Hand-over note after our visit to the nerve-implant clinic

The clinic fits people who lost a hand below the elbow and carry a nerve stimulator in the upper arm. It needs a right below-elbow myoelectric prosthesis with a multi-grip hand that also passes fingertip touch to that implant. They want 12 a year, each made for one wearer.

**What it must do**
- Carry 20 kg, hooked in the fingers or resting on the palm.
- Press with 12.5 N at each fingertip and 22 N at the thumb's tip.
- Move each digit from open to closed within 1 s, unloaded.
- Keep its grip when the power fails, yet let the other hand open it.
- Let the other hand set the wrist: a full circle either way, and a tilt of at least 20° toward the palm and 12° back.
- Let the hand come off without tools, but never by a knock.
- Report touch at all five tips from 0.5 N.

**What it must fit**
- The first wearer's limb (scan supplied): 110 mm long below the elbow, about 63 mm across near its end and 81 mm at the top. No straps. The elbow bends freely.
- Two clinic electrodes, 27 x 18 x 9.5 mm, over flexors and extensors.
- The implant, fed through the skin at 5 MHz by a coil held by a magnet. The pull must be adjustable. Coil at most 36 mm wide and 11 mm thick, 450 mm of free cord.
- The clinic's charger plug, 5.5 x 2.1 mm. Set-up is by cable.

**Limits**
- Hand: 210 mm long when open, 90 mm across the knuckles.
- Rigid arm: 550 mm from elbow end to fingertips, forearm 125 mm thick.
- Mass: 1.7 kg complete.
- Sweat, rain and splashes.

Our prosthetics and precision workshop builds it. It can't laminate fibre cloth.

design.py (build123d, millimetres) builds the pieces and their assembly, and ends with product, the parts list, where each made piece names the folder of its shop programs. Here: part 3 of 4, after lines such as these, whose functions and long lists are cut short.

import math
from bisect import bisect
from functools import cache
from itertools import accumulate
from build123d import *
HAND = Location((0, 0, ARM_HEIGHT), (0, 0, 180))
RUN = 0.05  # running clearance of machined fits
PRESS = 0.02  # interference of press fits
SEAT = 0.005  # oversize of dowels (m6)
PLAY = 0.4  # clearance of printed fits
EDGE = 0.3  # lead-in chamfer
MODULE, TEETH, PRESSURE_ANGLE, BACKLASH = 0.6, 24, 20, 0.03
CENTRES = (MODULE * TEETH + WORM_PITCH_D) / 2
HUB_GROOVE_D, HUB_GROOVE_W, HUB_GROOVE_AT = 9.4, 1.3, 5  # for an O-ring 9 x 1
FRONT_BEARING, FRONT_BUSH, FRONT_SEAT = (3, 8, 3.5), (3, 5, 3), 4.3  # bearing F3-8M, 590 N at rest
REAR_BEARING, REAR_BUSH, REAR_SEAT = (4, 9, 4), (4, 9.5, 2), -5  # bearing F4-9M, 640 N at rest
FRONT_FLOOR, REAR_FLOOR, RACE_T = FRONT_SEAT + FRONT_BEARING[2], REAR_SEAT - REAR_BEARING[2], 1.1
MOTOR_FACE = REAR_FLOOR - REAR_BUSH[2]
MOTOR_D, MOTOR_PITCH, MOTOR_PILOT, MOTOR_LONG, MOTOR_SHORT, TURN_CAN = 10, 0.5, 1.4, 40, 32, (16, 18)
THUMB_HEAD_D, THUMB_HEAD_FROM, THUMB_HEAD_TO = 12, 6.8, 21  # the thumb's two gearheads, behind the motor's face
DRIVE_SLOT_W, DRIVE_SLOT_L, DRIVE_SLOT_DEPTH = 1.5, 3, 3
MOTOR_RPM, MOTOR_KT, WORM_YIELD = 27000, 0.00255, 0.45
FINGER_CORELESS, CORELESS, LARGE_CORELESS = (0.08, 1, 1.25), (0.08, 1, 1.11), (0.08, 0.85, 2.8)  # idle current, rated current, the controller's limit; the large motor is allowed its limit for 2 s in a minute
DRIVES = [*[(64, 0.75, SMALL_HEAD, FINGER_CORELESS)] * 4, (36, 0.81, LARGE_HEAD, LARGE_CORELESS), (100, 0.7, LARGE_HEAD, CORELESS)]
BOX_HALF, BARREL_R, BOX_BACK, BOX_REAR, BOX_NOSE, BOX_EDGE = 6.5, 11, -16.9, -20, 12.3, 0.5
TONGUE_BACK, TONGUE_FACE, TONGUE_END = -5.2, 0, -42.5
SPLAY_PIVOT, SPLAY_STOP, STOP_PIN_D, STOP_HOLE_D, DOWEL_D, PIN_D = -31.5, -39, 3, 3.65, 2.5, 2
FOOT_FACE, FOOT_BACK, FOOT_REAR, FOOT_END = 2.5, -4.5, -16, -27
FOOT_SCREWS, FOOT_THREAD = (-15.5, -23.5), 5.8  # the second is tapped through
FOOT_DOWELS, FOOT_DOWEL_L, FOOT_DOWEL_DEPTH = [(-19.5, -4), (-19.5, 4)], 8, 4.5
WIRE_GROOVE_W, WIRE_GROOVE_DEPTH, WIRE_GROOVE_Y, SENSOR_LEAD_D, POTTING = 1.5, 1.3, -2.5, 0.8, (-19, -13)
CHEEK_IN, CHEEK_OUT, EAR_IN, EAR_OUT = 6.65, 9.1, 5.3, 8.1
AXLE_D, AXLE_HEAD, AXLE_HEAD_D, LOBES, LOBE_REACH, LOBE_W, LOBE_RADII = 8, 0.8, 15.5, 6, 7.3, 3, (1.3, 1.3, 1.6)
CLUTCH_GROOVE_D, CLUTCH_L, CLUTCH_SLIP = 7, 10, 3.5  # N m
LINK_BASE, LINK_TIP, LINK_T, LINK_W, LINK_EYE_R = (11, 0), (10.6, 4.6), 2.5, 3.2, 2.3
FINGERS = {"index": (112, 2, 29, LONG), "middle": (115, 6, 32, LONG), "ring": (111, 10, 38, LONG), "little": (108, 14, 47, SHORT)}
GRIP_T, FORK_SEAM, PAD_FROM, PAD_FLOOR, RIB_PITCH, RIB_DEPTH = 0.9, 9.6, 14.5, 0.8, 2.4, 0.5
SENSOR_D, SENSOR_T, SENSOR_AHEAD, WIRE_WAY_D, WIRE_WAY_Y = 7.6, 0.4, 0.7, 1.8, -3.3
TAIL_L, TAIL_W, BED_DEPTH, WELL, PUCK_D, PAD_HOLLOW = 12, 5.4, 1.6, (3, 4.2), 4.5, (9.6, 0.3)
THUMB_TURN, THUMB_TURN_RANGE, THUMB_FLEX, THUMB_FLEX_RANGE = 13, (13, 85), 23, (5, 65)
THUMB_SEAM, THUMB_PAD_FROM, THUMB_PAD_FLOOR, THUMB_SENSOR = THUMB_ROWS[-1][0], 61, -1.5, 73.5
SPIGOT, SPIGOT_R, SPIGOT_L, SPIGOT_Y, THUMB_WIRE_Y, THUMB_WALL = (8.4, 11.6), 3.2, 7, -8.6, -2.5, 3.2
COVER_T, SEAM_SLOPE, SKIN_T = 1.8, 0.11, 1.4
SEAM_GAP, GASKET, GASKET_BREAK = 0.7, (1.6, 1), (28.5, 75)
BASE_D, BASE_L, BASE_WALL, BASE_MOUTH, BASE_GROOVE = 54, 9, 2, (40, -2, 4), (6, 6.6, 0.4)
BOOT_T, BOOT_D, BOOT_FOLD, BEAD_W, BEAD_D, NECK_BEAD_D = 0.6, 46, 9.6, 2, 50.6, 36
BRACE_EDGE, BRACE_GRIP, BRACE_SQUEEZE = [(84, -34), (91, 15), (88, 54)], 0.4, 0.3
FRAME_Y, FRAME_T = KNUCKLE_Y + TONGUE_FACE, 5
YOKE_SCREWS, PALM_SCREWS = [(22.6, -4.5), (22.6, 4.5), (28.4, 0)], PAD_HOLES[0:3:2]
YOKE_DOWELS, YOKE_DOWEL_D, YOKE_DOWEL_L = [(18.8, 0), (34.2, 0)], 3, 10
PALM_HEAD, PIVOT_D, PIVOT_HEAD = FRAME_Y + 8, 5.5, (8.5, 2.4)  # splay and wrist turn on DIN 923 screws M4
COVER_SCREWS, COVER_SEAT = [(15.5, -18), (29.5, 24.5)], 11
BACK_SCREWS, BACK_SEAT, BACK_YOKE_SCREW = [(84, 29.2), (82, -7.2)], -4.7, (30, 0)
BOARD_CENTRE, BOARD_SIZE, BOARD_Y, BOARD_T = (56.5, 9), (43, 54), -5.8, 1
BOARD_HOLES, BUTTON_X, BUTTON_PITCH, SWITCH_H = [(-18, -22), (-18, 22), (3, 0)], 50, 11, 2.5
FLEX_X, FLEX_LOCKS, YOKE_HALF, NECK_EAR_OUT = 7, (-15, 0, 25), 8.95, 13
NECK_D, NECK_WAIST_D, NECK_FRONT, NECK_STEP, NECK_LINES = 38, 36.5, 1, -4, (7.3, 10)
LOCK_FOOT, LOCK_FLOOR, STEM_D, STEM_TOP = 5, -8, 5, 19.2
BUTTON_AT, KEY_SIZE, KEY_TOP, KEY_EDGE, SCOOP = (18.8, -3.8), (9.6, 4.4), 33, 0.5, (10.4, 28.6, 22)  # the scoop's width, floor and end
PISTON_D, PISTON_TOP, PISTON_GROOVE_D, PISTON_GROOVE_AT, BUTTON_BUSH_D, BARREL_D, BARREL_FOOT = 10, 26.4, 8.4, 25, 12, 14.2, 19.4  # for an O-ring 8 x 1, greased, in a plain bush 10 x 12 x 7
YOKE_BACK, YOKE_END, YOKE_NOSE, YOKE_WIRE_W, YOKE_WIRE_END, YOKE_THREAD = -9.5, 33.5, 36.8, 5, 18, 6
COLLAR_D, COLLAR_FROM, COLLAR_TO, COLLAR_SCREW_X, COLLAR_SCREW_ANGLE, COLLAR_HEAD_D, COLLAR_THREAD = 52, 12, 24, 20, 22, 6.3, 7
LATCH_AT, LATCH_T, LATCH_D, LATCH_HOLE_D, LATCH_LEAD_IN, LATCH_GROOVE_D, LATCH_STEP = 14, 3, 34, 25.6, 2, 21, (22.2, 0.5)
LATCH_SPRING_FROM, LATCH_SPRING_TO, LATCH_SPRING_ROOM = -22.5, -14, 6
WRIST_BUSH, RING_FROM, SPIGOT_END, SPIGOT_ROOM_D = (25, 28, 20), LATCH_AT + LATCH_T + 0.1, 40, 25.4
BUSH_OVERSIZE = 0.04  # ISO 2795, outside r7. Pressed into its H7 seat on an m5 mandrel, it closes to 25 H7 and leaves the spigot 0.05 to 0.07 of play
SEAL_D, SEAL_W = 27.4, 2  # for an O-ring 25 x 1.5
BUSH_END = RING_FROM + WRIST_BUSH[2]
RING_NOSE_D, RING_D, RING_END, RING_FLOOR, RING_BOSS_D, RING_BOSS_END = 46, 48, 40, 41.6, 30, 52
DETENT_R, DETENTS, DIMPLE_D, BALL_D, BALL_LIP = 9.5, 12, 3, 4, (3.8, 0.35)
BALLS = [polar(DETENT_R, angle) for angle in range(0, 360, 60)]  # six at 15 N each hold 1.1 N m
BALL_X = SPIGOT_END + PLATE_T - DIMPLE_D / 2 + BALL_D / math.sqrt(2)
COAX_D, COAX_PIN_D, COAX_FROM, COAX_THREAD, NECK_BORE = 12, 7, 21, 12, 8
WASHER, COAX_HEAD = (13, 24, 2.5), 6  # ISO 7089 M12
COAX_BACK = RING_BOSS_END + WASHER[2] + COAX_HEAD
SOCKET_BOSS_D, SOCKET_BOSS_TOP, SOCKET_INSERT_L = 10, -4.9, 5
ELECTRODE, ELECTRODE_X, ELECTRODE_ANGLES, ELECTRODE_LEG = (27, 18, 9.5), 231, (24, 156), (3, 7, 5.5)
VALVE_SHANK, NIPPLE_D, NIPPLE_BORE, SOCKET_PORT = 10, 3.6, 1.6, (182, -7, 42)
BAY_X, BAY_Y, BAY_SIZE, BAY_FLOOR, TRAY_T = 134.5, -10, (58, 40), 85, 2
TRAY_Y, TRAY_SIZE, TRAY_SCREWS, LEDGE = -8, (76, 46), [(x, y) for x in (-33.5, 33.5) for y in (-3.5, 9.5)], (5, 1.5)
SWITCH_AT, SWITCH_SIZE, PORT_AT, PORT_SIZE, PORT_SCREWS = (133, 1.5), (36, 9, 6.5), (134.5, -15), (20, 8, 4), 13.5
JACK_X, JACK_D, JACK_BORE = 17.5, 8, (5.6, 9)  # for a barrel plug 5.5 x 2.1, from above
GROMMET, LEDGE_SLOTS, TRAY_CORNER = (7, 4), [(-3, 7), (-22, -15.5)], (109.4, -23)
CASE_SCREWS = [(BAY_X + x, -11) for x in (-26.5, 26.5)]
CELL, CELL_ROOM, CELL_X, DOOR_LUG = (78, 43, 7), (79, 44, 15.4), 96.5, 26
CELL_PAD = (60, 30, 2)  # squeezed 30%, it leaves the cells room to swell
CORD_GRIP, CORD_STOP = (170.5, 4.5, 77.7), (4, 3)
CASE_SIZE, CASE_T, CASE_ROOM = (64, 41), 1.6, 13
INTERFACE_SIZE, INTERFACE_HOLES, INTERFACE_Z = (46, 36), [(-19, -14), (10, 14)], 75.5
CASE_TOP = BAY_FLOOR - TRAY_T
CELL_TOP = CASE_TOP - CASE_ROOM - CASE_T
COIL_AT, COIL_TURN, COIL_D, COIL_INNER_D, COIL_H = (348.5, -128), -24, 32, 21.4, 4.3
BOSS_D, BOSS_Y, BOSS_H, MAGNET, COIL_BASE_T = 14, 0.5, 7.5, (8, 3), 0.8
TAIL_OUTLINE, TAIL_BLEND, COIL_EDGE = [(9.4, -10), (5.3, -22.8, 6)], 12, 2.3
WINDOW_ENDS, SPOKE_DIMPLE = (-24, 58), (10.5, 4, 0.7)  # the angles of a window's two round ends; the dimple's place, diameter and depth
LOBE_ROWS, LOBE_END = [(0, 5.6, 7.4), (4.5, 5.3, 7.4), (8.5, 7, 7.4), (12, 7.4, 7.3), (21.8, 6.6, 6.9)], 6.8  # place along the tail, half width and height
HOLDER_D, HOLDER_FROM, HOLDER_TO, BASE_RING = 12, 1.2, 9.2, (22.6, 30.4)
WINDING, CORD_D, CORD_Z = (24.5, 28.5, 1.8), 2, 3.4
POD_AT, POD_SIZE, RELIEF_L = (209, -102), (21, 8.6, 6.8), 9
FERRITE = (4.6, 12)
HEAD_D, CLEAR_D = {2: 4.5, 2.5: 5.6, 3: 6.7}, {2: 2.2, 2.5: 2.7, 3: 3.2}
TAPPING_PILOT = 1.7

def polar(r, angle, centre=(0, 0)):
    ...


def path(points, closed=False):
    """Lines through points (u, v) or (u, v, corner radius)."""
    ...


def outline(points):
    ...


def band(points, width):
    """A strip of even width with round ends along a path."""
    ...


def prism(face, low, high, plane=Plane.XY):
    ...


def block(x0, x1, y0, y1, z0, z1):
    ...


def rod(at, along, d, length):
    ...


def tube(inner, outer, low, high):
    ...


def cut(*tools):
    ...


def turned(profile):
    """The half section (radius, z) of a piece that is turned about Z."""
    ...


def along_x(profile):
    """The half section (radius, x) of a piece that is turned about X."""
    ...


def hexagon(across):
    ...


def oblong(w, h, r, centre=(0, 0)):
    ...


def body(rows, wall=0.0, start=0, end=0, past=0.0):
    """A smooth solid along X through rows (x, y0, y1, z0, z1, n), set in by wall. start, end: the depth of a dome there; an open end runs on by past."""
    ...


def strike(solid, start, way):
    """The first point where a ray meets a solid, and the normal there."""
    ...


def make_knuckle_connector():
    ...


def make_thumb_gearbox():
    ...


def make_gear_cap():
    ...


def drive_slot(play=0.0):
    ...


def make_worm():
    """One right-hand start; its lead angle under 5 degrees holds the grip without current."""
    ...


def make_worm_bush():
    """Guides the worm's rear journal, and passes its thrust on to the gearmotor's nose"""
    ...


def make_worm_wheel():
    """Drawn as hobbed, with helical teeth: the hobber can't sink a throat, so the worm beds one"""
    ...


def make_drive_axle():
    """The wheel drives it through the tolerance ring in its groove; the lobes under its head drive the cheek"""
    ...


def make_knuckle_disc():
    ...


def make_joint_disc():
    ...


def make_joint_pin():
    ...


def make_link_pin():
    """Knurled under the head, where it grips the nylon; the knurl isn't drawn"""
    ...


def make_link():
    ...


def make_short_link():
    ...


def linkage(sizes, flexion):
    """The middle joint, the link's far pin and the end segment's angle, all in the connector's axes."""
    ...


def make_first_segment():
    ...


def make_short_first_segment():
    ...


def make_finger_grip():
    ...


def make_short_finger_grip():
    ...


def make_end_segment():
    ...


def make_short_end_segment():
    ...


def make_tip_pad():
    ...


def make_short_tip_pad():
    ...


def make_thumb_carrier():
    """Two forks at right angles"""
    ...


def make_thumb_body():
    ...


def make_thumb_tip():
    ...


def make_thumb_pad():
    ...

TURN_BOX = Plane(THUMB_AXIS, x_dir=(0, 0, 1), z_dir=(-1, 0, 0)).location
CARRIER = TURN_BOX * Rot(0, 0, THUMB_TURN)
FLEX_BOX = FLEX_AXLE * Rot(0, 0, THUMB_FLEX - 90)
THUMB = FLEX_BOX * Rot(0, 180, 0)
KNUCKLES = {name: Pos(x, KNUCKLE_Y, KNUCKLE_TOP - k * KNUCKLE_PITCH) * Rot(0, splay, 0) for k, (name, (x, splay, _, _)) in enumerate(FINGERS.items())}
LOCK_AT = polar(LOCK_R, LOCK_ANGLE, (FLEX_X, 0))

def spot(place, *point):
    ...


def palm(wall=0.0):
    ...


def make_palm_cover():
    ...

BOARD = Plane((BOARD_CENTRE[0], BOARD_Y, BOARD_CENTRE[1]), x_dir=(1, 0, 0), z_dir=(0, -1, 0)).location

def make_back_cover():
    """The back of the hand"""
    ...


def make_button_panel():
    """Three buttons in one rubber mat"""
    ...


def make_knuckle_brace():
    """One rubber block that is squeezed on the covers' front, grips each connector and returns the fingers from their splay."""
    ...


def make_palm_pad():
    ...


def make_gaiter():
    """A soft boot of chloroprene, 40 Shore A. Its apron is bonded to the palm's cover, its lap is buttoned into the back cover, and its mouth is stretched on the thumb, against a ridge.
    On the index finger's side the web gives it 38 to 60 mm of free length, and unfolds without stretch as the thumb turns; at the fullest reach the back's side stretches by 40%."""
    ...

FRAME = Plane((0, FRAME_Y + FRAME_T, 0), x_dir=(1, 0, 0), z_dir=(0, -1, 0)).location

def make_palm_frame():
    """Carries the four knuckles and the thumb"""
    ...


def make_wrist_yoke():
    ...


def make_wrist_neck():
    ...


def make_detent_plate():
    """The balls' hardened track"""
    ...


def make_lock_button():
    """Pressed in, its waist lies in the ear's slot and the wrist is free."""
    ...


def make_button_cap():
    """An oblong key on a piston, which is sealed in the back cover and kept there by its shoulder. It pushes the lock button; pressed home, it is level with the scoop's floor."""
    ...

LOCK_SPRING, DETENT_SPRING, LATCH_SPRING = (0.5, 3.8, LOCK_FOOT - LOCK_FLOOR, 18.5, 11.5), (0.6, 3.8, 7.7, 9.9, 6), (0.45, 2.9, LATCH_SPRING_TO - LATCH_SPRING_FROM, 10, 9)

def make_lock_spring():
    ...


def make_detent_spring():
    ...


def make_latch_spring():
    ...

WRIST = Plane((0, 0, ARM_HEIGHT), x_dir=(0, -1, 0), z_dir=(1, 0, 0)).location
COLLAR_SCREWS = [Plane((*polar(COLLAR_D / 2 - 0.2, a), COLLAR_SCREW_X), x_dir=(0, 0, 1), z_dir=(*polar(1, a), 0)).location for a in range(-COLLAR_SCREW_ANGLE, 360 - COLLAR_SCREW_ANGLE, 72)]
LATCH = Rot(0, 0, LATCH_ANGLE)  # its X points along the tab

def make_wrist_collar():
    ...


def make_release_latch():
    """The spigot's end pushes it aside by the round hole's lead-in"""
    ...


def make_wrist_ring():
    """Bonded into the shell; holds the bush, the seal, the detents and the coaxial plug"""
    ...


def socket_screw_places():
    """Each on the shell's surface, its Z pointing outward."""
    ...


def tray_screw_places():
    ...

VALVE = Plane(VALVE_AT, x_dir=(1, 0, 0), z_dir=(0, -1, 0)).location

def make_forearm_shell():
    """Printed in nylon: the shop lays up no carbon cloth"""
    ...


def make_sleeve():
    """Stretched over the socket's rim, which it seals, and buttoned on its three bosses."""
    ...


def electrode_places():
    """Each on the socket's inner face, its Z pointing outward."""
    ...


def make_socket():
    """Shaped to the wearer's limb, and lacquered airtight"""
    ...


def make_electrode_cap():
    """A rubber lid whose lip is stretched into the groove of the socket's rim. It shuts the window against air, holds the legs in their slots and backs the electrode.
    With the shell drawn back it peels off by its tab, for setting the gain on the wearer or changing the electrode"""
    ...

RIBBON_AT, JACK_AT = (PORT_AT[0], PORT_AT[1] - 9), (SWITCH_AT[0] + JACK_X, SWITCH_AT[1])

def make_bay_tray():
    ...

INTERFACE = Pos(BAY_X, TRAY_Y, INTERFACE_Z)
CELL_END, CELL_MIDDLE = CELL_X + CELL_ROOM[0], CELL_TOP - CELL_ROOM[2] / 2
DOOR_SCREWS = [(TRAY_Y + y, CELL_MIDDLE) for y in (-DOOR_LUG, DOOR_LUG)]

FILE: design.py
def make_interface_case():
    """The interface board above, a pocket for the two cells below"""
    (length, width), floor = CASE_SIZE, CASE_TOP - CASE_ROOM
    with BuildPart() as part:
        add(prism(oblong(CELL_ROOM[1] + 2 * CASE_T, CELL_ROOM[2] + 2 * CASE_T, 2, (TRAY_Y, CELL_MIDDLE)), CELL_X - CASE_T, CELL_END, Plane.YZ))
        add([rod((CELL_END, y, z), (-1, 0, 0), 6.5, 8) for y, z in DOOR_SCREWS])
        add(prism(oblong(length, width, 3, (BAY_X, TRAY_Y)), floor - 0.5, CASE_TOP))
        cut(prism(oblong(length - 2 * CASE_T, width - 2 * CASE_T, 1.4, (BAY_X, TRAY_Y)), floor, 90), prism(oblong(*CELL_ROOM[1:], 0.4, (TRAY_Y, CELL_MIDDLE)), CELL_X, CELL_END + 1, Plane.YZ))
        # the wall steps round the tray's open corner, and two scuppers drain the floor
        x, y = TRAY_CORNER
        add(block(BAY_X - length / 2 + 1, x + CASE_T, TRAY_Y - width / 2 + 1, y + CASE_T, floor, CASE_TOP))
        cut(block(95, x, -40, y, floor, 90), *(block(BAY_X + u - 2, BAY_X + u + 2, -40, TRAY_Y - width / 2 + CASE_T, floor, floor + 2) for u in (-12, 20)))
        for x, y in CASE_SCREWS:
            add(prism(band([(x, y), (x + math.copysign(2.5, x - BAY_X), y)], 5.4), floor, CASE_TOP))
            cut(rod((x, y, CASE_TOP), (0, 0, -1), TAPPING_PILOT, 7.5))
        for u, v in INTERFACE_HOLES:
            add(rod(spot(INTERFACE, u, v, 0), (0, 0, -1), 5, INTERFACE_Z - floor))
            cut(rod(spot(INTERFACE, u, v, 0), (0, 0, -1), TAPPING_PILOT, INTERFACE_Z - floor + 0.6))
        cut(*(rod((CELL_END, y, z), (-1, 0, 0), TAPPING_PILOT, 6.5) for y, z in DOOR_SCREWS))
        # notches for the leads, and a window to push the cells out
        cut(block(95, 106, -7, 7.5, INTERFACE_Z, 90), block(163, 175, -5.5, 7.5, INTERFACE_Z, 90), block(163, 175, -25, -16, INTERFACE_Z, 90))
        cut(prism(oblong(50, 24, 8, (BAY_X, TRAY_Y)), 40, CELL_MIDDLE))
        # a fork into which the coil's cord snaps; a sleeve crimped on the cord bears on it
        x, y, z = CORD_GRIP
        add([block(x, CELL_END, y - 3.2, y + 3.2, floor - 0.5, z + 1.9), block(BAY_X + length / 2 - 0.5, x, y - 3.2, y + 3.2, floor - 0.5, z - 3)])
        cut(rod(CORD_GRIP, (1, 0, 0), CORD_D + PLAY, 8), block(x - 1, CELL_END + 1, y - 0.8, y + 0.8, z, z + 3))
    return part.part


def make_cell_door():
    with BuildPart() as part:
        extrude(band([(-DOOR_LUG, 0), (DOOR_LUG, 0)], 7), amount=CASE_T)
        extrude(oblong(24, CELL_ROOM[2] + 2 * CASE_T, 3), amount=CASE_T)
        with Locations((-DOOR_LUG, 0), (DOOR_LUG, 0)):
            Cylinder(1.2, 3 * CASE_T, mode=Mode.SUBTRACT)
    return part.part


def board(size, holes):
    with BuildPart() as part:
        extrude(oblong(*size, 2), amount=BOARD_T)
        with Locations(*holes):
            Cylinder(1.2, 3 * BOARD_T, mode=Mode.SUBTRACT)
    return part.part


def make_hand_controller():
    """Under the back cover. It is set up through the data port instead of by radio"""
    return board(BOARD_SIZE, BOARD_HOLES)


def make_interface_board():
    return board(INTERFACE_SIZE, INTERFACE_HOLES)


# ---------------------------------------------------------------- coil and pod
def relief(length):
    """A ribbed strain relief along X."""
    profile = [(0, 0), (2.3, 0)]
    for k in range(3):
        x, r = length * (k + 0.55) / 3.6, 2.25 - 0.15 * k
        profile += [(r, x), (r - 0.35, x + 0.1), (r - 0.35, x + 0.7), (r - 0.05, x + 0.8)]
    return Solid.revolve(along_x([*profile, (1.8, length), (0, length)]), 360, Axis.X)


def coil_window():
    """Between ring and boss, with round ends."""
    outer, inner, ends = COIL_INNER_D / 2, BOSS_D / 2, []
    for angle in WINDOW_ENDS:
        lift = BOSS_Y * math.sin(math.radians(angle))
        reach = ((outer + inner) ** 2 - BOSS_Y ** 2) / (2 * (outer + inner - lift))
        centre, r = Vector(polar(reach, angle)), outer - reach
        ends.append((Vector(polar(outer, angle)), centre + Vector(polar(r, angle + math.copysign(90, angle))), centre + (Vector(0, BOSS_Y) - centre).normalized() * r))
    low, high = ends
    return Face(Wire([Edge.make_three_point_arc(*points) for points in (low[::-1], (low[0], (outer, 0), high[0]), high, (high[2], (inner, BOSS_Y), low[2]))]))


def make_coil_housing():
    tail = Plane((0, 0, 0), x_dir=(0, -1, 0), z_dir=(0, 0, 1)).location
    at, dimple, depth = SPOKE_DIMPLE
    with BuildPart() as part:
        with BuildSketch() as plan:
            Circle(COIL_D / 2)
            add(outline([*TAIL_OUTLINE, *((-p[0], *p[1:]) for p in TAIL_OUTLINE[::-1])]))
            fillet([corner for corner in plan.vertices() if corner.Y < -1 and abs(math.hypot(corner.X, corner.Y) - COIL_D / 2) < 0.01], TAIL_BLEND)
        extrude(amount=COIL_H)
        cut(*(side * prism(coil_window(), -9, 9) for side in (Pos(), Rot(0, 180, 0))))
        fillet(part.edges().group_by(Axis.Z)[-1], COIL_EDGE)
        add(tail * (body([(x, -w, w, 2 * HOLDER_FROM - h, h, 3) for x, w, h in LOBE_ROWS], end=LOBE_END) & block(-1, 30, -10, 10, HOLDER_FROM / 2, 10)))
        add(tail * Pos(LOBE_ROWS[-1][0] - 1.5, 0, CORD_Z) * relief(RELIEF_L + 1))
        cut(Pos(0, at, COIL_H + dimple / 2 - depth) * Solid.make_sphere(dimple / 2))
        cut(rod((0, BOSS_Y, HOLDER_FROM), (0, 0, 1), BOSS_D + PLAY / 2, 12))
        # the winding's groove, the base's recess and the cord's way
        cut(tube(*BASE_RING, -1, COIL_BASE_T), tube(WINDING[0] - PLAY, WINDING[1] + PLAY, 0, COIL_BASE_T + WINDING[2]))
        cut(tail * rod((12, 0, CORD_Z), (1, 0, 0), CORD_D, 20))
    return part.part


def boss_profile():
    r, bore = BOSS_D / 2, HOLDER_D / 2
    return [(bore, HOLDER_FROM), (r, HOLDER_FROM), (r, BOSS_H - EDGE), (r - EDGE, BOSS_H), (bore, BOSS_H)]


def make_magnet_boss():
    """A piece of its own, so that its thread can be cut"""
    with BuildPart() as part:
        revolve(turned(boss_profile()), Axis.Z)
    return part.part


def make_coil_base():
    with BuildPart() as part:
        add(tube(BASE_RING[0] + 0.2, BASE_RING[1] - 0.2, 0, COIL_BASE_T))
    return part.part


def holder_profile():
    r, pocket, floor = HOLDER_D / 2, MAGNET[0] / 2 + RUN, HOLDER_FROM + MAGNET[1]
    return [(0, floor), (pocket, floor), (pocket, HOLDER_FROM), (r - 0.6, HOLDER_FROM), (r, HOLDER_FROM + 0.6), (r, HOLDER_TO - 0.6), (r - 0.6, HOLDER_TO), (0, HOLDER_TO)]


HOLDER_SLOT, HOLDER_TURN = (6, 2, 0.8), -42


def make_magnet_holder():
    """Screwed down on the housing's floor; a holder with another magnet makes the coil cling more or less."""
    length, width, depth = HOLDER_SLOT
    with BuildPart() as part:
        revolve(turned(holder_profile()), Axis.Z)
        cut(prism(band([(-length / 2, 0), (length / 2, 0)], width), HOLDER_TO - depth, 12))
    return part.part


def make_pod_shell():
    """One of two like halves round a ferrite sleeve."""
    length, width, height = POD_SIZE
    with BuildPart() as part:
        add(body([(x * length / 2, -k * width / 2, k * width / 2, -k * height / 2, k * height / 2, 4) for x, k in ((-1, 0.72), (-0.6, 0.95), (0, 1), (0.6, 0.95), (1, 0.72))]))
        add([Rot(0, 0, turn) * Pos(length / 2 - 0.5, 0, 0) * relief(RELIEF_L) for turn in (0, 180)])
        cut(block(-30, 30, -10, 10, -10, 0.02), rod((-30, 0, 0), (1, 0, 0), CORD_D, 60), rod((-(FERRITE[1] + PLAY) / 2, 0, 0), (1, 0, 0), FERRITE[0] + PLAY, FERRITE[1] + PLAY))
    return part.part


# ---------------------------------------------------------------- bought parts
def simple(profile, *holes):
    with BuildPart() as part:
        revolve(turned(profile), Axis.Z)
        if holes:
            cut(*holes)
    return part.part


def shank(d, length):
    return [(0, -length), (0.38 * d, -length), (d / 2, 0.12 * d - length)]


def countersunk_screw(d, length):
    r = HEAD_D[d] / 2
    return simple([*shank(d, length), (d / 2, d / 2 - r), (r, 0), (0, 0)], prism(hexagon(0.65 * d), -0.44 * d, 1))


def cross_screw(d, length, head):
    """ISO 7046"""
    slots = [Rot(0, 0, turn) * block(-0.26 * head, 0.26 * head, -0.35, 0.35, -1.4, 1) for turn in (0, 90)]
    return simple([*shank(d, length), (d / 2, (d - head) / 2), (head / 2 - 0.35, -0.35), (head / 2 - 0.35, 0), (0, 0)], *slots)

def cap_screw(d, length, head):
    return simple([*shank(d, length), (d / 2, 0), (head / 2, 0), (head / 2, d, 0.2), (0, d)], prism(hexagon(0.78 * d), 0.45 * d, d))


def pan_screw(d, length, head, high):
    slots = [Rot(0, 0, turn) * block(-0.25 * head, 0.25 * head, -0.2, 0.2, 0.45 * high, high) for turn in (0, 90)]
    return simple([*shank(d, length), (d / 2, 0), (head / 2, 0), (head / 2, 0.5 * high), (0.3 * head, high), (0, high)], *slots)


def shoulder_screw(d, thread, shoulder, length, head, high):
    """DIN 923; its origin lies under the shoulder."""
    r = (shoulder - 0.04) / 2
    return simple([*shank(d, thread), (d / 2, 0), (r, 0), (r, length), (head / 2, length), (head / 2, length + high, 0.4), (0, length + high)], block(-5, 5, -0.4, 0.4, length + high / 2, 10))


def dowel(d, length):
    return simple([(0, 0), (0.4 * d, 0), (d / 2, 0.1 * d), (d / 2, length - 0.1 * d), (0.4 * d, length), (0, length)])


def ring(inner, outer, low, high):
    return simple([(inner / 2, low), (outer / 2, low), (outer / 2, high), (inner / 2, high)])


def thrust_half(bearing):
    """The shaft washer of a thrust ball bearing with its caged balls, from the housing washer on."""
    bore, outer, high = bearing
    cage = [(outer / 2 - 0.1, high - RACE_T), (outer / 2 - 0.5, high - RACE_T), (outer / 2 - 0.5, RACE_T)]
    return simple([(bore / 2, high), (outer / 2 - 0.1, high), *cage, (bore / 2 + 0.4, RACE_T), (bore / 2 + 0.4, high - RACE_T), (bore / 2, high - RACE_T)])


def tolerance_ring():
    """A split band of spring strip; its waves are drawn as their envelope"""
    return simple([(CLUTCH_GROOVE_D / 2 - PRESS / 2, -CLUTCH_L / 2), (CLUTCH_GROOVE_D / 2 + 0.2, -CLUTCH_L / 2), (AXLE_D / 2 + PRESS, 1.2 - CLUTCH_L / 2), (AXLE_D / 2 + PRESS, CLUTCH_L / 2 - 1.2),
                   (CLUTCH_GROOVE_D / 2 + 0.2, CLUTCH_L / 2), (CLUTCH_GROOVE_D / 2 - PRESS / 2, CLUTCH_L / 2)], block(0, AXLE_D, -0.4, 0.4, -CLUTCH_L, CLUTCH_L))


def touch_sensor():
    with BuildPart() as part:
        with BuildSketch():
            Circle(SENSOR_D / 2)
            Rectangle(TAIL_L, TAIL_W, align=(Align.MAX, Align.CENTER))
        extrude(amount=SENSOR_T)
    return part.part


def potting():
    """Silicone, struck off flush round the sensor's lead where the brace grips the connector"""
    (start, stop), half = POTTING, WIRE_GROOVE_W / 2
    with BuildPart() as part:
        add(block(start, stop, WIRE_GROOVE_Y - half, WIRE_GROOVE_Y + half, -BOX_HALF, WIRE_GROOVE_DEPTH - BOX_HALF))
        cut(rod((start, WIRE_GROOVE_Y, WIRE_GROOVE_DEPTH / 2 - BOX_HALF), (1, 0, 0), SENSOR_LEAD_D, stop - start))
    return part.part


def wrist_boot():
    """Its fold rolls between the neck and the base ring as the wrist flexes."""
    neck, outer, front = NECK_D / 2 + RUN, BOOT_D / 2, BASE_WALL + BEAD_W - 0.15
    bend = (outer - neck) / 2 - 0.02
    outside = [(BEAD_D / 2, front - BEAD_W), (BEAD_D / 2, front), (outer, front), (outer, BOOT_FOLD + bend, bend), (neck, BOOT_FOLD + bend, bend), (neck, 0), (NECK_BEAD_D / 2 - 0.1, 0), (NECK_BEAD_D / 2 - 0.1, -BEAD_W)]
    inside = [(neck + BOOT_T, -BEAD_W), *((r, BOOT_FOLD + bend - BOOT_T, bend - BOOT_T) for r in (neck + BOOT_T, outer - BOOT_T)), (outer - BOOT_T, front - BEAD_W)]
    with BuildPart() as part:
        revolve(along_x([*outside, *inside]), Axis.X)
    return part.part


SEAM = Plane((0, 0, 0), x_dir=(1, SEAM_SLOPE, 0), z_dir=(SEAM_SLOPE, -1, 0)).offset(SEAM_GAP / 2).location


def gasket(side, start=0, end=0):
    """A foam strip on the back cover's rim, on the thumb's side (1) or the other (-1); from the base ring and to the brace, unless it starts or ends at the gaiter's web."""
    rim = lambda x: (x * math.hypot(1, SEAM_SLOPE), strike(palm(COVER_T / 2), (x, x * SEAM_SLOPE, 70 * side), (0, 0, -side))[0].Z)
    ring_wall, first, last = side * (BASE_D / 2 - 1.1), start or BASE_L + 1, end or BRACE_EDGE[1 + side][0] + 0.6
    steps = math.ceil((last - first) / 9)
    with BuildPart() as part:
        extrude(band([*[(1.2, ring_wall), (BASE_L - 2, ring_wall)] * (not start), *(rim(first + (last - first) * k / steps) for k in range(steps + 1))], GASKET[0]), amount=-GASKET[1])
    return part.part


def grommet():
    (length, width), thick = GROMMET, TRAY_T
    with BuildPart() as part:
        extrude(oblong(length + 0.3, width + 0.3, 1), amount=thick)
        add([prism(oblong(length + 1.6, width + 1.4, 1.5), low, low + 0.6) for low in (-0.6, thick)])
        cut(prism(band([(-1.8, 0), (1.8, 0)], 1.1), -1, thick + 1))
    return part.part


def o_ring(bore, cord):
    with BuildPart() as part:
        Torus((bore + cord) / 2, cord / 2)
    return part.part


def clip(groove, outer, thickness, gap):
    return simple([(groove / 2, 0), (outer / 2, 0), (outer / 2, thickness), (groove / 2, thickness)], block(0, outer, -gap / 2, gap / 2, -1, 3))


def ball(d):
    with BuildPart() as part:
        Sphere(d / 2)
    return part.part


def gearmotor(length, large=False, can=None):
    """Threaded nose, planetary head, motor and encoder; the pilot clamps the worm's rear bush. large: the thumb's head. can: a motor's diameter and length, where it is the widest."""
    r, pilot, head = MOTOR_D / 2, REAR_BEARING[1] / 2 - RUN, THUMB_HEAD_D / 2
    seam = lambda z: [(r, z + 0.2), (r - 0.15, z), (r, z - 0.2)]
    front = [(r, -THUMB_HEAD_FROM), (head, -THUMB_HEAD_FROM, 0.3)] if large else seam(-0.42 * length)
    step = [(head, -THUMB_HEAD_TO), (r, -THUMB_HEAD_TO)] if large else []
    rear = [(head, can[1] - length), (can[0] / 2, can[1] - length), (can[0] / 2, -length, 0.6)] if can else [*step, *seam(5 - length), (r, -length)]
    return simple([(0, -4), (1.55, -4), (1.55, -0.5), (3.6, -0.5), (3.6, 0), (pilot, 0), (pilot, -MOTOR_PILOT), (r, -MOTOR_PILOT), *front, *rear, (0, -length)])


def gearmotor_shaft():
    with BuildPart() as part:
        add([rod((0, 0, 0), (0, 0, -1), 3, 3.95), prism(drive_slot(2 * PRESS), -1, DRIVE_SLOT_DEPTH - 0.3)])
    return part.part


def coaxial_plug():
    """Six bands on the pin; four keyed ports in the back. Its head clamps the washer that backs the detent springs."""
    pin, back, head = COAX_PIN_D / 2 - 0.02, COAX_BACK, COAX_BACK - COAX_HEAD
    bands = [p for z in range(COAX_FROM + 4, SPIGOT_END - 1, 3) for p in ((pin, z), (pin - 0.15, z + 0.3), (pin, z + 0.6))]
    ports = [Rot(0, 0, turn) * block(3.5, 6.5, -2.5, 2.5, back - 2.5, back) for turn in range(0, 360, 90)]
    return simple([(0, COAX_FROM + 1.5), (pin - 0.5, COAX_FROM + 1.5), (pin, COAX_FROM + 2), *bands, (pin, RING_FLOOR + 1), (COAX_THREAD / 2, RING_FLOOR + 1), (COAX_THREAD / 2, head), (10, head), (10, back), (0, back)], *ports)


def coaxial_socket():
    return simple([(0, COAX_FROM), (COAX_D / 2, COAX_FROM), (COAX_D / 2, SPIGOT_END), (COAX_PIN_D / 2, SPIGOT_END), (COAX_PIN_D / 2, COAX_FROM + 1), (0, COAX_FROM + 1)])


def cell():
    with BuildPart() as part:
        Box(*CELL, align=(Align.MIN, Align.CENTER, Align.MIN))
        fillet(part.edges().filter_by(Axis.X), 2)
    return part.part


def foam_pad():
    with BuildPart() as part:
        extrude(oblong(*CELL_PAD[:2], 2), amount=CELL_PAD[2])
    return part.part


def electrode():
    (length, width, high), (leg, reach, height) = ELECTRODE, ELECTRODE_LEG
    with BuildPart() as part:
        extrude(oblong(length, width, 4), amount=high)
        add([prism(oblong(3.6, w, 1.7, (x, 0)), -0.6, 1) for x, w in ((-9, 8), (0, 14), (9, 8))])
        add(rod((-length / 2 - reach, 0, height), (1, 0, 0), leg, length + 2 * reach))
        cut(block(-11, -5, -2.5, 2.5, high - 2.5, high), rod((5, 0, high - 0.8), (0, 0, 1), 4, 1))
    return part.part


def switch_module():
    """An arched body with two buttons, a light window and the upright charging jack, which is blind and sealed."""
    length, width, high = SWITCH_SIZE
    arch = Edge.make_three_point_arc((length / 2, high - 2), (2, high), (-length / 2, 1.8))
    side = Face(Wire([arch, *path([(-length / 2, 1.8), (-length / 2, 0), (length / 2, 0), (length / 2, high - 2)]).edges()]))
    with BuildPart() as part:
        add(prism(side, -width / 2, width / 2, Plane.XZ))
        fillet(part.edges().filter_by(GeomType.CIRCLE), 0.6)
        add([rod((x, 0, 1), (0, 0, 1), d, top) for x, d, top in ((-9.5, 5, high - 1.4), (9, 5.6, high - 0.2))])
        add([block(-4, 3.5, -2, 2, 1, high + 0.3), block(13.2, JACK_X, -3.5, 3.5, 1, high + 0.2), rod((JACK_X, 0, 0), (0, 0, 1), JACK_D, high + 0.3)])
        add(rod((JACK_X, 0, 0), (0, 0, -1), JACK_D - 1, JACK_BORE[1] - high + 1))
        cut(Pos(JACK_X, 0, high + 0.3) * tube(2, JACK_BORE[0], -JACK_BORE[1], 1), rod((JACK_X, 0, high - 0.7), (0, 0, 1), 3, 2))
    return part.part


def data_port():
    with BuildPart() as part:
        extrude(oblong(*PORT_SIZE[:2], 1), amount=PORT_SIZE[2])
        fillet(part.edges().group_by(Axis.Z)[-1], 0.4)
        with Locations(*((x, 0, PORT_SIZE[2]) for x in (-PORT_SCREWS / 2, PORT_SCREWS / 2))):
            CounterBoreHole(0.9, 1.7, 1.4)
        cut(block(-2.5, 2.5, 1, 5, 1, 3))
    return part.part


def valve():
    with BuildPart() as part:
        bore, nipple, end = NIPPLE_BORE / 2, NIPPLE_D / 2, -VALVE_SHANK - 5
        revolve(turned([(bore, end), (1.4, end), (nipple, end + 2), (nipple, -VALVE_SHANK), (2.5, -VALVE_SHANK), (2.5, 0), (3.4, 0), (3.4, 6, 0.8), (0, 6), (0, 3), (bore, 3)]), Axis.Z)
        add(rod((0, 0, 3), (1, -0.25, 0), 3, 8.5))
        cut(rod((0, 0, 2.8), (1, -0.25, 0), 1.2, 9))
    return part.part


# ---------------------------------------------------------------- places
def posed(name):
    """The places of a finger's connector, first segment, end segment and link."""
    _, _, flexion, sizes = FINGERS[name]
    (joint, pin, angle), base = linkage(sizes, flexion), HAND * KNUCKLES[name]
    return (base, base * Rot(0, 0, flexion), base * Pos(*joint) * Rot(0, 0, angle),
            base * Pos(*LINK_BASE) * Rot(0, 0, math.degrees(math.atan2(pin[1] - LINK_BASE[1], pin[0] - LINK_BASE[0]))))


CONNECTORS, FIRSTS, ENDS, LINKS = zip(*map(posed, FINGERS))
# The six drives: four fingers, the thumb's turn, the thumb's flexion
BOXES = [*CONNECTORS, HAND * TURN_BOX, HAND * FLEX_BOX]
WHEEL_ANGLES = [*(finger[2] for finger in FINGERS.values()), THUMB_TURN, 90 - THUMB_FLEX]
WHEELS = [box * Rot(0, 0, angle) for box, angle in zip(BOXES, WHEEL_ANGLES)]
SHAFTS = [box * Plane((0, -CENTRES, 0), x_dir=(0, 1, 0), z_dir=(1, 0, 0)).location for box in BOXES]
WORMS = [shaft * Rot(0, 0, -TEETH * (angle + 90) % 360) for shaft, angle in zip(SHAFTS, WHEEL_ANGLES)]
SENSORS = [*(end * Pos(finger[3][1] + SENSOR_AHEAD, PAD_FLOOR - BED_DEPTH, 0) for end, finger in zip(ENDS, FINGERS.values())), HAND * THUMB * Pos(THUMB_SENSOR, THUMB_PAD_FLOOR - BED_DEPTH, 0)]
LATCH_WAY = WRIST * LATCH * Pos(0, 0, LATCH_AT + LATCH_T / 2) * Rot(0, 90, 0)  # its Z points along the tab
COIL = Pos(*COIL_AT) * Rot(0, 0, COIL_TURN)
POD = Pos(*POD_AT, POD_SIZE[2] / 2) * Rot(0, 0, 90)
OUTWARD, INWARD = Rot(-90, 0, 0), Rot(90, 0, 0)  # Z along a piece's +Y, and along its -Y


def at(place, *point):
    return list(spot(place, *(point or (0, 0, 0))))


def way(place, *direction):
    return list(spot(place, *direction) - place.position)


def lead(d, finish, *runs):
    """A cable through runs (body, place, points in that place)."""
    stations = [(name, spot(place, *point)) for name, place, *points in runs for point in points]
    points = [point for _, point in stations]
    steps = [(b - a).normalized() for a, b in zip(points, points[1:])]
    headings = [(a + b).normalized() for a, b in zip([steps[0], *steps], [*steps, steps[-1]])]
    return {"d": d, "finish": finish, "through": [[name, [round(v, 2) for v in point], [round(v, 3) for v in heading]] for (name, point), heading in zip(stations, headings)]}


def plugged(socket, z):
    """The last two points of a cable that enters a board's socket."""
    u, v, angle = socket
    return [(*polar(reach, angle, (u, v)), z) for reach in (4, 0)]


def copies(name, *numbers):
    return [f"{name}-{n}" for n in numbers]


def put(names, place, direction, travel, **more):
    return {"put": [names] if isinstance(names, str) else names, "from": way(place, *direction), "travel": travel, **more}


if __name__ == "__main__":
    connector, thumb_gearbox, gear_cap, worm, wheel, axle = make_knuckle_connector(), make_thumb_gearbox(), make_gear_cap(), make_worm(), make_worm_wheel(), make_drive_axle()
    knuckle_disc, joint_disc, joint_pin, link_pin = make_knuckle_disc(), make_joint_disc(), make_joint_pin(), make_link_pin()
    first, grip, end, tip_pad, long_link, pod_shell, detent_spring = make_first_segment(), make_finger_grip(), make_end_segment(), make_tip_pad(), make_link(), make_pod_shell(), make_detent_spring()
    front_half, rear_half, front_race, rear_race = thrust_half(FRONT_BEARING), thrust_half(REAR_BEARING), *(ring(bore + 0.2, outer, 0, RACE_T) for bore, outer, _ in (FRONT_BEARING, REAR_BEARING))
    front_bush, rear_bush = ring(FRONT_BUSH[0], FRONT_BUSH[1] + PRESS, 0, FRONT_BUSH[2]), make_worm_bush()
    motor, motor_shaft, hub_seal, clutch, sensor, electrode_cap = gearmotor(MOTOR_LONG), gearmotor_shaft(), o_ring(9, 1), tolerance_ring(), touch_sensor(), make_electrode_cap()
    lead_seal, foot_dowel, yoke_dowel = potting(), dowel(DOWEL_D + SEAT, FOOT_DOWEL_L), dowel(YOKE_DOWEL_D + SEAT, YOKE_DOWEL_L)
    m2x6, m25x8, m25x10, m3x10 = (countersunk_screw(*size) for size in ((2, 6), (2.5, 8), (2.5, 10), (3, 10)))
    splay_screw, flexion_screw = shoulder_screw(4, 5, PIVOT_D, FRAME_T + 0.1, *PIVOT_HEAD), shoulder_screw(4, 6, PIVOT_D, 4.1, *PIVOT_HEAD)
    link_dowel, stop_pin, back_screw, port_screw = dowel(DOWEL_D + SEAT, 12), dowel(STOP_PIN_D + SEAT, 10), cap_screw(2, 25, 3.8), pan_screw(1.6, 6, 3.2, 1.3)
    (tapping, long_tapping, cover_screw), collar_screw = (pan_screw(2.2, length, 4.2, 1.8) for length in (6.5, 9.5, 16)), cross_screw(3, 6, COLLAR_HEAD_D)
    tray_insert, socket_insert, detent_ball, lithium_cell, muscle_electrode = ring(2, 3, -3, 0), ring(3, 4, -SOCKET_INSERT_L, 0), ball(BALL_D), cell(), electrode()
    assembly = Compound(children=[
        make_forearm_shell(),  # Forearm shell-1
        make_socket(),  # Socket-1
        make_sleeve(),  # Sleeve-1
        *[place * m3x10 for place in socket_screw_places()],  # Socket screw
        *[place * Pos(0, 0, SOCKET_BOSS_TOP) * socket_insert for place in socket_screw_places()],  # Socket insert
        *[place * muscle_electrode for place in electrode_places()],  # Electrode
        *[place * electrode_cap for place in electrode_places()],  # Electrode cap
        VALVE * valve(),  # Air valve-1
        make_bay_tray(),  # Bay tray-1
        *[place * m2x6 for place in tray_screw_places()],  # Tray screw
        *[place * Pos(0, 0, -2.8) * tray_insert for place in tray_screw_places()],  # Tray insert
        Pos(*SWITCH_AT, BAY_FLOOR) * switch_module(),  # Power switch-1
        Pos(*PORT_AT, BAY_FLOOR) * data_port(),  # Data port-1
        *[Pos(PORT_AT[0] + k * PORT_SCREWS / 2, PORT_AT[1], BAY_FLOOR + PORT_SIZE[2] - 1.4) * port_screw for k in (-1, 1)],  # Port screw
        Pos(*RIBBON_AT, CASE_TOP) * grommet(),  # Ribbon grommet-1
        make_interface_case(),  # Interface case-1
        *[Pos(x, y, BAY_FLOOR + LEDGE[1]) * long_tapping for x, y in CASE_SCREWS],  # Case screw
        INTERFACE * make_interface_board(),  # Interface board-1
        *[INTERFACE * Pos(u, v, BOARD_T) * tapping for u, v in INTERFACE_HOLES],  # Tapping screw
        *[Pos(CELL_X + 0.2, TRAY_Y, CELL_TOP - CELL_ROOM[2] + k * CELL[2]) * lithium_cell for k in (0, 1)],  # Cell
        Pos(BAY_X, TRAY_Y, CELL_TOP - CELL_PAD[2]) * foam_pad(),  # Cell pad-1
        Pos(CORD_GRIP) * Rot(0, -90, 0) * ring(CORD_D, CORD_STOP[0], 0, CORD_STOP[1]),  # Cord stop-1
        Plane.YZ.offset(CELL_END).location * Pos(TRAY_Y, CELL_MIDDLE) * make_cell_door(),  # Cell door-1
        *[Plane.YZ.offset(CELL_END + CASE_T).location * Pos(y, z) * tapping for y, z in DOOR_SCREWS],  # Tapping screw
        WRIST * make_wrist_ring(),  # Wrist ring-1
        WRIST * make_wrist_collar(),  # Wrist collar-1
        *[WRIST * place * collar_screw for place in COLLAR_SCREWS],  # Collar screw
        WRIST * coaxial_plug(),  # Coaxial plug-1
        WRIST * Pos(0, 0, RING_BOSS_END) * ring(*WASHER[:2], 0, WASHER[2]),  # Detent washer-1
        WRIST * Pos(0, 0, RING_FROM) * ring(WRIST_BUSH[0], WRIST_BUSH[1] + BUSH_OVERSIZE, 0, WRIST_BUSH[2]),  # Wrist bush-1
        WRIST * Pos(0, 0, BUSH_END + SEAL_W / 2) * o_ring(25, 1.5),  # Wrist seal-1
        WRIST * LATCH * Pos(0, 0, LATCH_AT) * make_release_latch(),  # Release latch-1
        LATCH_WAY * Pos(0, 0, LATCH_SPRING_FROM) * make_latch_spring(),  # Latch spring-1
        *[WRIST * Pos(x, y, BALL_X) * detent_ball for x, y in BALLS],  # Detent ball
        *[WRIST * Pos(x, y, RING_BOSS_END - DETENT_SPRING[2]) * detent_spring for x, y in BALLS],  # Detent spring
        HAND * make_wrist_neck(),  # Wrist neck-1
        WRIST * Pos(0, 0, SPIGOT_END) * Rot(0, 0, 360 / DETENTS) * make_detent_plate(),  # Detent plate-1
        HAND * wrist_boot(),  # Wrist boot-1
        WRIST * coaxial_socket(),  # Coaxial socket-1
        HAND * make_wrist_yoke(),  # Wrist yoke-1
        *[HAND * Rot(turn, 0, 0) * Pos(FLEX_X, 0, YOKE_HALF) * flexion_screw for turn in (0, 180)],  # Flexion screw
        HAND * Pos(*LOCK_AT) * make_lock_button(),  # Lock button-1
        HAND * Pos(*BUTTON_AT) * make_button_cap(),  # Button cap-1
        HAND * Pos(*BUTTON_AT, PISTON_GROOVE_AT) * o_ring(8, 1),  # Button seal-1
        HAND * Pos(*BUTTON_AT) * simple([(PISTON_D / 2 + EDGE, BARREL_FOOT), (BUTTON_BUSH_D / 2, BARREL_FOOT), (BUTTON_BUSH_D / 2, PISTON_TOP), (PISTON_D / 2, PISTON_TOP), (PISTON_D / 2, BARREL_FOOT + 0.5)]),  # Button bush-1
        HAND * Pos(*LOCK_AT, LOCK_FLOOR) * make_lock_spring(),  # Lock spring-1
        HAND * Pos(*LOCK_AT, -YOKE_HALF - 0.5) * clip(1.9, 4.5, 0.5, 1.6),  # Lock clip-1
        HAND * FRAME * make_palm_frame(),  # Palm frame-1
        *[HAND * Pos(x, FRAME_Y + FRAME_T, z) * OUTWARD * m3x10 for x, z in YOKE_SCREWS],  # Yoke screw
        *[HAND * Pos(x, FRAME_Y - YOKE_DOWEL_L / 2, z) * OUTWARD * yoke_dowel for x, z in YOKE_DOWELS],  # Yoke dowel
        *[place * Pos(SPLAY_PIVOT, TONGUE_FACE, 0) * OUTWARD * splay_screw for place in CONNECTORS],  # Splay screw
        *[place * Pos(SPLAY_STOP, TONGUE_FACE + FRAME_T, 0) * INWARD * stop_pin for place in CONNECTORS],  # Splay stop
        HAND * make_knuckle_brace(),  # Knuckle brace-1
        HAND * make_palm_cover(),  # Palm cover-1
        HAND * make_palm_pad(),  # Palm pad-1
        HAND * make_gaiter(),  # Gaiter-1
        HAND * make_back_cover(),  # Back cover-1
        HAND * SEAM * gasket(1, end=GASKET_BREAK[0]),  # Upper gasket-1
        HAND * SEAM * gasket(1, start=GASKET_BREAK[1]),  # Front gasket-1
        HAND * SEAM * gasket(-1),  # Lower gasket-1
        *[HAND * Pos(x, x * SEAM_SLOPE - COVER_SEAT, z) * INWARD * cover_screw for x, z in COVER_SCREWS],  # Cover screw
        HAND * make_button_panel(),  # Button panel-1
        HAND * BOARD * make_hand_controller(),  # Hand controller-1
        *[HAND * BOARD * Pos(u, v) * Rot(180, 0, 0) * tapping for u, v in BOARD_HOLES],  # Tapping screw
        *[HAND * Pos(x, BACK_SEAT, z) * INWARD * back_screw for x, z in BACK_SCREWS],  # Back screw
        HAND * Pos(BACK_YOKE_SCREW[0], YOKE_BACK - 7, BACK_YOKE_SCREW[1]) * INWARD * cap_screw(2.5, 12, 4.5),  # Rear back screw-1
        *[HAND * Pos(x, PALM_HEAD, z) * OUTWARD * m25x8 for x, z in PALM_SCREWS],  # Palm screw
        *[BOXES[4] * Pos(x, FOOT_FACE + FRAME_T, 0) * OUTWARD * m25x10 for x in FOOT_SCREWS],  # Frame screw
        *[BOXES[4] * Pos(x, FOOT_FACE - FOOT_DOWEL_DEPTH, z) * OUTWARD * foot_dowel for x, z in FOOT_DOWELS],  # Foot dowel
        *[BOXES[5] * Pos(x, FOOT_FACE + THUMB_WALL, 0) * OUTWARD * m25x8 for x in FOOT_SCREWS],  # Foot screw
        *[place * connector for place in CONNECTORS],  # Knuckle connector
        *[place * thumb_gearbox for place in BOXES[4:]],  # Thumb gearbox
        *[place * gear_cap for place in BOXES],  # Gear cap
        *[place * worm for place in WORMS],  # Worm
        *[place * Pos(0, 0, FRONT_FLOOR) * Rot(180, 0, 0) * front_half for place in SHAFTS],  # Front bearing shaft washer
        *[place * Pos(0, 0, FRONT_FLOOR - RACE_T) * front_race for place in SHAFTS],  # Front bearing housing washer
        *[place * Pos(0, 0, FRONT_FLOOR) * front_bush for place in SHAFTS],  # Front bush
        *[place * Pos(0, 0, REAR_FLOOR) * rear_half for place in SHAFTS],  # Rear bearing shaft washer
        *[place * Pos(0, 0, REAR_FLOOR) * rear_race for place in SHAFTS],  # Rear bearing housing washer
        *[place * Pos(0, 0, MOTOR_FACE) * rear_bush for place in SHAFTS],  # Worm bush
        *[place * Pos(0, 0, MOTOR_FACE) * motor for place in SHAFTS[:4]],  # Finger gearmotor
        *[place * Pos(0, 0, MOTOR_FACE) * motor_shaft for place in WORMS[:4]],  # Finger gearmotor shaft
        SHAFTS[4] * Pos(0, 0, MOTOR_FACE) * gearmotor(MOTOR_SHORT, True, TURN_CAN),  # Turn gearmotor-1
        WORMS[4] * Pos(0, 0, MOTOR_FACE) * motor_shaft,  # Turn gearmotor shaft-1
        SHAFTS[5] * Pos(0, 0, MOTOR_FACE) * gearmotor(MOTOR_LONG, True),  # Thumb gearmotor-1
        WORMS[5] * Pos(0, 0, MOTOR_FACE) * motor_shaft,  # Thumb gearmotor shaft-1
        *[place * wheel for place in WHEELS],  # Worm wheel
        *[place * Pos(0, 0, z) * hub_seal for place in WHEELS for z in (-HUB_GROOVE_AT, HUB_GROOVE_AT)],  # Hub seal
        *[place * axle for place in WHEELS],  # Drive axle
        *[place * clutch for place in WHEELS],  # Clutch ring
        *[place * Pos(0, 0, CHEEK_OUT) * knuckle_disc for place in WHEELS],  # Knuckle disc
        *[place * Pos(0, 0, CHEEK_OUT) * m2x6 for place in WHEELS],  # Disc screw
        *[place * first for place in FIRSTS[:3]],  # First segment
        *[place * grip for place in FIRSTS[:3]],  # Finger grip
        *[place * end for place in ENDS[:3]],  # End segment
        *[place * tip_pad for place in ENDS[:3]],  # Tip pad
        *[place * long_link for place in LINKS[:3]],  # Link
        FIRSTS[3] * make_short_first_segment(),  # Short first segment-1
        FIRSTS[3] * make_short_finger_grip(),  # Short finger grip-1
        ENDS[3] * make_short_end_segment(),  # Short end segment-1
        ENDS[3] * make_short_tip_pad(),  # Short tip pad-1
        LINKS[3] * make_short_link(),  # Short link-1
        *[place * Pos(*LINK_BASE, -6) * link_dowel for place in CONNECTORS],  # Link dowel
        *[place * Pos(*LINK_TIP) * Rot(180, 0, 0) * link_pin for place in ENDS],  # Link pin
        *[place * joint_pin for place in ENDS],  # Joint pin
        *[place * Pos(0, 0, EAR_OUT) * joint_disc for place in ENDS],  # Joint disc
        *[place * Pos(0, 0, EAR_OUT) * m2x6 for place in ENDS],  # Disc screw
        *[place * OUTWARD * sensor for place in SENSORS],  # Touch sensor
        *[place * lead_seal for place in CONNECTORS],  # Lead potting
        HAND * CARRIER * make_thumb_carrier(),  # Thumb carrier-1
        HAND * THUMB * make_thumb_body(),  # Thumb body-1
        HAND * THUMB * make_thumb_tip(),  # Thumb tip-1
        HAND * THUMB * make_thumb_pad(),  # Thumb pad-1
        COIL * make_coil_housing(),  # Coil housing-1

        COIL * make_coil_base(),  # Coil base-1
        COIL * ring(*WINDING[:2], COIL_BASE_T, COIL_BASE_T + WINDING[2]),  # Coil winding-1
        COIL * Pos(0, BOSS_Y) * make_magnet_boss(),  # Magnet boss-1
        COIL * Pos(0, BOSS_Y) * Rot(0, 0, HOLDER_TURN) * make_magnet_holder(),  # Magnet holder-1
        COIL * Pos(0, BOSS_Y, HOLDER_FROM) * simple([(0, 0), (MAGNET[0] / 2, 0), (MAGNET[0] / 2, MAGNET[1]), (0, MAGNET[1])]),  # Magnet-1
        *[POD * Rot(turn, 0, 0) * pod_shell for turn in (0, 180)],  # Pod shell
        POD * Rot(0, 90, 0) * ring(CORD_D + 0.2, FERRITE[0], -FERRITE[1] / 2, FERRITE[1] / 2),  # Ferrite-1
    ])

    # ------------------------------------------------------------ pieces
    def made(material, finish, **more):
        return {"material": material, "finish": finish, **more}

    def thread(d, pitch, start, end, male=False):
        return {"male": male, "d": d, "pitch": pitch, "from": start, "to": end}

    def motor_piece(name, grams, rear):
        return {"bought": name, "finish": "steel", "material": "steel", "grams": grams, "threads": [thread(MOTOR_D, MOTOR_PITCH, [0, 0, -MOTOR_PILOT], [0, 0, rear - MOTOR_FACE], True)]}

    NYLON, ALLOY, STAINLESS, TEMPERED, RUBBER = "PA12", "aluminium 7075-T6", "stainless steel 303", "stainless steel 420", "rubber NBR"
    GREY, DARK, BLACK, BRIGHT = "#4a4a4e plastic", "#2b2a2b rubber", "#161617 plastic", "stainless steel"
    BLACK_ANODISED, GREY_ANODISED = "#19191a anodised aluminium", "#38383b anodised aluminium"
    gearhead = lambda d, ratio, _, torques, __: f"{ratio}:1 gearhead {d} mm for {torques[0]} N m, briefly {torques[1]}, {MOTOR_RPM // ratio} rpm"
    FINGER_MOTOR, THUMB_MOTOR = (f"coreless DC motor 10 mm with {gearhead(d, *drive)}, 7.4 V, 2 ohm, {CORELESS[1]} A, magnetic encoder, lead from the middle of the back" for d, drive in ((MOTOR_D, DRIVES[0]), (THUMB_HEAD_D, DRIVES[5])))
    TURN_MOTOR = f"coreless DC motor 16 mm with {gearhead(THUMB_HEAD_D, *DRIVES[4])}, 7.4 V, 2.2 ohm, {LARGE_CORELESS[1]} A, magnetic encoder"
    HARDENED, HARD_STRIP = "case-hardening steel 16MnCr5", "stainless spring steel 301"
    pieces = {
        "Forearm shell": made(NYLON, "#242322 paint"), "Socket": made(NYLON, "#6b6b6e paint"), "Electrode cap": made("rubber EPDM", DARK), "Sleeve": made("silicone", "#423b40 rubber"),
        "Bay tray": made(NYLON, BLACK), "Interface case": made(NYLON, BLACK), "Cell door": made(NYLON, BLACK),
        "Interface board": made("FR4", "green plastic"), "Hand controller": made("FR4", "green plastic"),
        "Wrist ring": made("aluminium 6061-T6", "aluminium"), "Wrist collar": made("aluminium 6061-T6", BLACK_ANODISED), "Wrist neck": made(ALLOY, BLACK_ANODISED),
        "Wrist yoke": made(ALLOY, "aluminium"), "Lock button": made(TEMPERED, BRIGHT), "Lock spring": made("spring steel", "steel"), "Detent spring": made("spring steel", "steel"),
        "Detent plate": made("tool steel O1", "blackened steel"), "Button cap": made(STAINLESS, BRIGHT), "Release latch": made("stainless steel 304", BRIGHT), "Latch spring": made("stainless steel 304", BRIGHT),
        "Palm frame": made(ALLOY, "aluminium"), "Knuckle brace": made("rubber EPDM", "#55545a rubber"), "Palm cover": made(NYLON, GREY), "Back cover": made(NYLON, GREY),
        "Palm pad": made(RUBBER, DARK), "Gaiter": made("rubber CR", "#1b1b1c rubber"), "Button panel": made(RUBBER, DARK),
        "Knuckle connector": made(ALLOY, GREY_ANODISED), "Thumb gearbox": made(ALLOY, GREY_ANODISED), "Gear cap": made(ALLOY, "aluminium"),
        "Worm": made(HARDENED, "steel"), "Worm wheel": made("phosphor bronze", "bronze"), "Worm bush": made("phosphor bronze", "bronze"), "Drive axle": made(TEMPERED, BRIGHT), "Knuckle disc": made(STAINLESS, BRIGHT),
        "Joint pin": made(STAINLESS, BRIGHT), "Joint disc": made(STAINLESS, BRIGHT), "Link pin": made("phosphor bronze", "nickel"),
        "First segment": made(NYLON, GREY), "Finger grip": made(RUBBER, "#3c3b3f rubber"), "End segment": made(NYLON, GREY), "Tip pad": made(RUBBER, DARK), "Link": made(HARD_STRIP, BRIGHT),
        "Short first segment": made(NYLON, GREY), "Short finger grip": made(RUBBER, "#3c3b3f rubber"), "Short end segment": made(NYLON, GREY), "Short tip pad": made(RUBBER, DARK), "Short link": made(HARD_STRIP, BRIGHT),
        "Thumb carrier": made(ALLOY, "aluminium"), "Thumb body": made(NYLON, GREY), "Thumb tip": made(NYLON, "#38383b plastic"), "Thumb pad": made(RUBBER, DARK),
        "Coil housing": made("resin", BLACK), "Coil base": made("ABS", BLACK), "Magnet boss": made("ABS", BLACK), "Magnet holder": made("ABS", BLACK), "Pod shell": made("resin", BLACK),
    }
    for name, piece in pieces.items():
        piece["folder"] = name.lower().replace(" ", "_")
    pieces["Wrist ring"]["threads"] = [thread(COAX_THREAD, 1, [0, 0, RING_FLOOR], [0, 0, RING_BOSS_END])]
    pieces["Magnet boss"]["threads"] = [thread(HOLDER_D, 1, [0, 0, HOLDER_FROM], [0, 0, BOSS_H])]
    pieces["Magnet holder"]["threads"] = [thread(HOLDER_D, 1, [0, 0, HOLDER_FROM], [0, 0, HOLDER_TO], True)]
    pieces |= {name: {"bought": size} for name, size in {
        "Socket screw": "ISO10642 M3x10", "Socket insert": "INSERT M3x5", "Tray screw": "ISO10642 M2x6", "Tray insert": "INSERT M2x3", "Case screw": "TAPPING 2.2x9.5", "Cover screw": "TAPPING 2.2x16",
        "Tapping screw": "TAPPING 2.2x6.5", "Yoke screw": "ISO10642 M3x10", "Back screw": "ISO4762 M2x25", "Rear back screw": "ISO4762 M2.5x12",
        "Palm screw": "ISO10642 M2.5x8", "Frame screw": "ISO10642 M2.5x10", "Foot screw": "ISO10642 M2.5x8", "Disc screw": "ISO10642 M2x6", "Detent washer": "ISO7089 M12",
        "Detent ball": "BALL 4", "Wrist seal": "ORING 25x1.5", "Hub seal": "ORING 9x1", "Button seal": "ORING 8x1", "Lock clip": "DIN6799 1.9", "Magnet": "MAGNET 8x3"}.items()}
    for end, size in (("Front", "F3-8M, 3 x 8 x 3.5"), ("Rear", "F4-9M, 4 x 9 x 4")):
        pieces |= {f"{end} bearing {half} washer": {"bought": f"thrust ball bearing {size}", "finish": "steel", "material": "bearing steel"} for half in ("shaft", "housing")}
    pieces["Case screw"]["finish"] = "blackened steel"
    for name in ("Socket screw", "Tray screw", "Cover screw", "Disc screw", "Yoke screw", "Back screw", "Rear back screw", "Palm screw", "Frame screw", "Foot screw"):
        pieces[name]["finish"] = BRIGHT
    pieces |= {
        "Port screw": {"bought": "thread-forming screw for plastics 1.6 x 6", "finish": "brass", "material": "steel", "threads": [thread(1.6, -0.6, [0, 0, 0], [0, 0, -6], True)]},
        "Collar screw": {"bought": "ISO 7046 cross-recessed countersunk screw M3x6", "finish": BRIGHT, "material": "stainless steel", "threads": [thread(3, 0.5, [0, 0, -1.65], [0, 0, -6], True)]},
        "Splay screw": {"bought": "DIN 923 shoulder screw M4x5", "finish": BRIGHT, "material": "stainless steel", "threads": [thread(4, 0.7, [0, 0, 0], [0, 0, -5], True)]},
        "Flexion screw": {"bought": "DIN 923 shoulder screw M4x4", "finish": BRIGHT, "material": "stainless steel", "threads": [thread(4, 0.7, [0, 0, 0], [0, 0, -6], True)]},
        "Splay stop": {"bought": "ISO 8734 hardened dowel pin 3 m6 x 10", "finish": "steel", "material": "steel"},
        "Yoke dowel": {"bought": "ISO 8734 hardened dowel pin 3 m6 x 10", "finish": "steel", "material": "steel"},
        "Foot dowel": {"bought": "ISO 8734 hardened dowel pin 2.5 m6 x 8", "finish": "steel", "material": "steel"},
        "Lead potting": {"bought": "neutral-cure silicone sealant", "finish": "black rubber", "material": "silicone"},
        "Link dowel": {"bought": "ISO 8734 hardened dowel pin 2.5 m6 x 12, nickel plated", "finish": "nickel", "material": "steel"},
        "Wrist bush": {"bought": "ISO 2795 oiled sintered bronze bush 25 x 28 x 20", "finish": "bronze", "material": "sintered bronze"},
        "Front bush": {"bought": "ISO 2795 oiled sintered bronze bush 3 x 5 x 3", "finish": "bronze", "material": "sintered bronze"},
        "Clutch ring": {"bought": f"torque-limiting tolerance ring {AXLE_D} x {CLUTCH_L}, slips at {CLUTCH_SLIP} N m", "finish": BRIGHT, "material": HARD_STRIP, "grams": 0.4, "flexible": True},
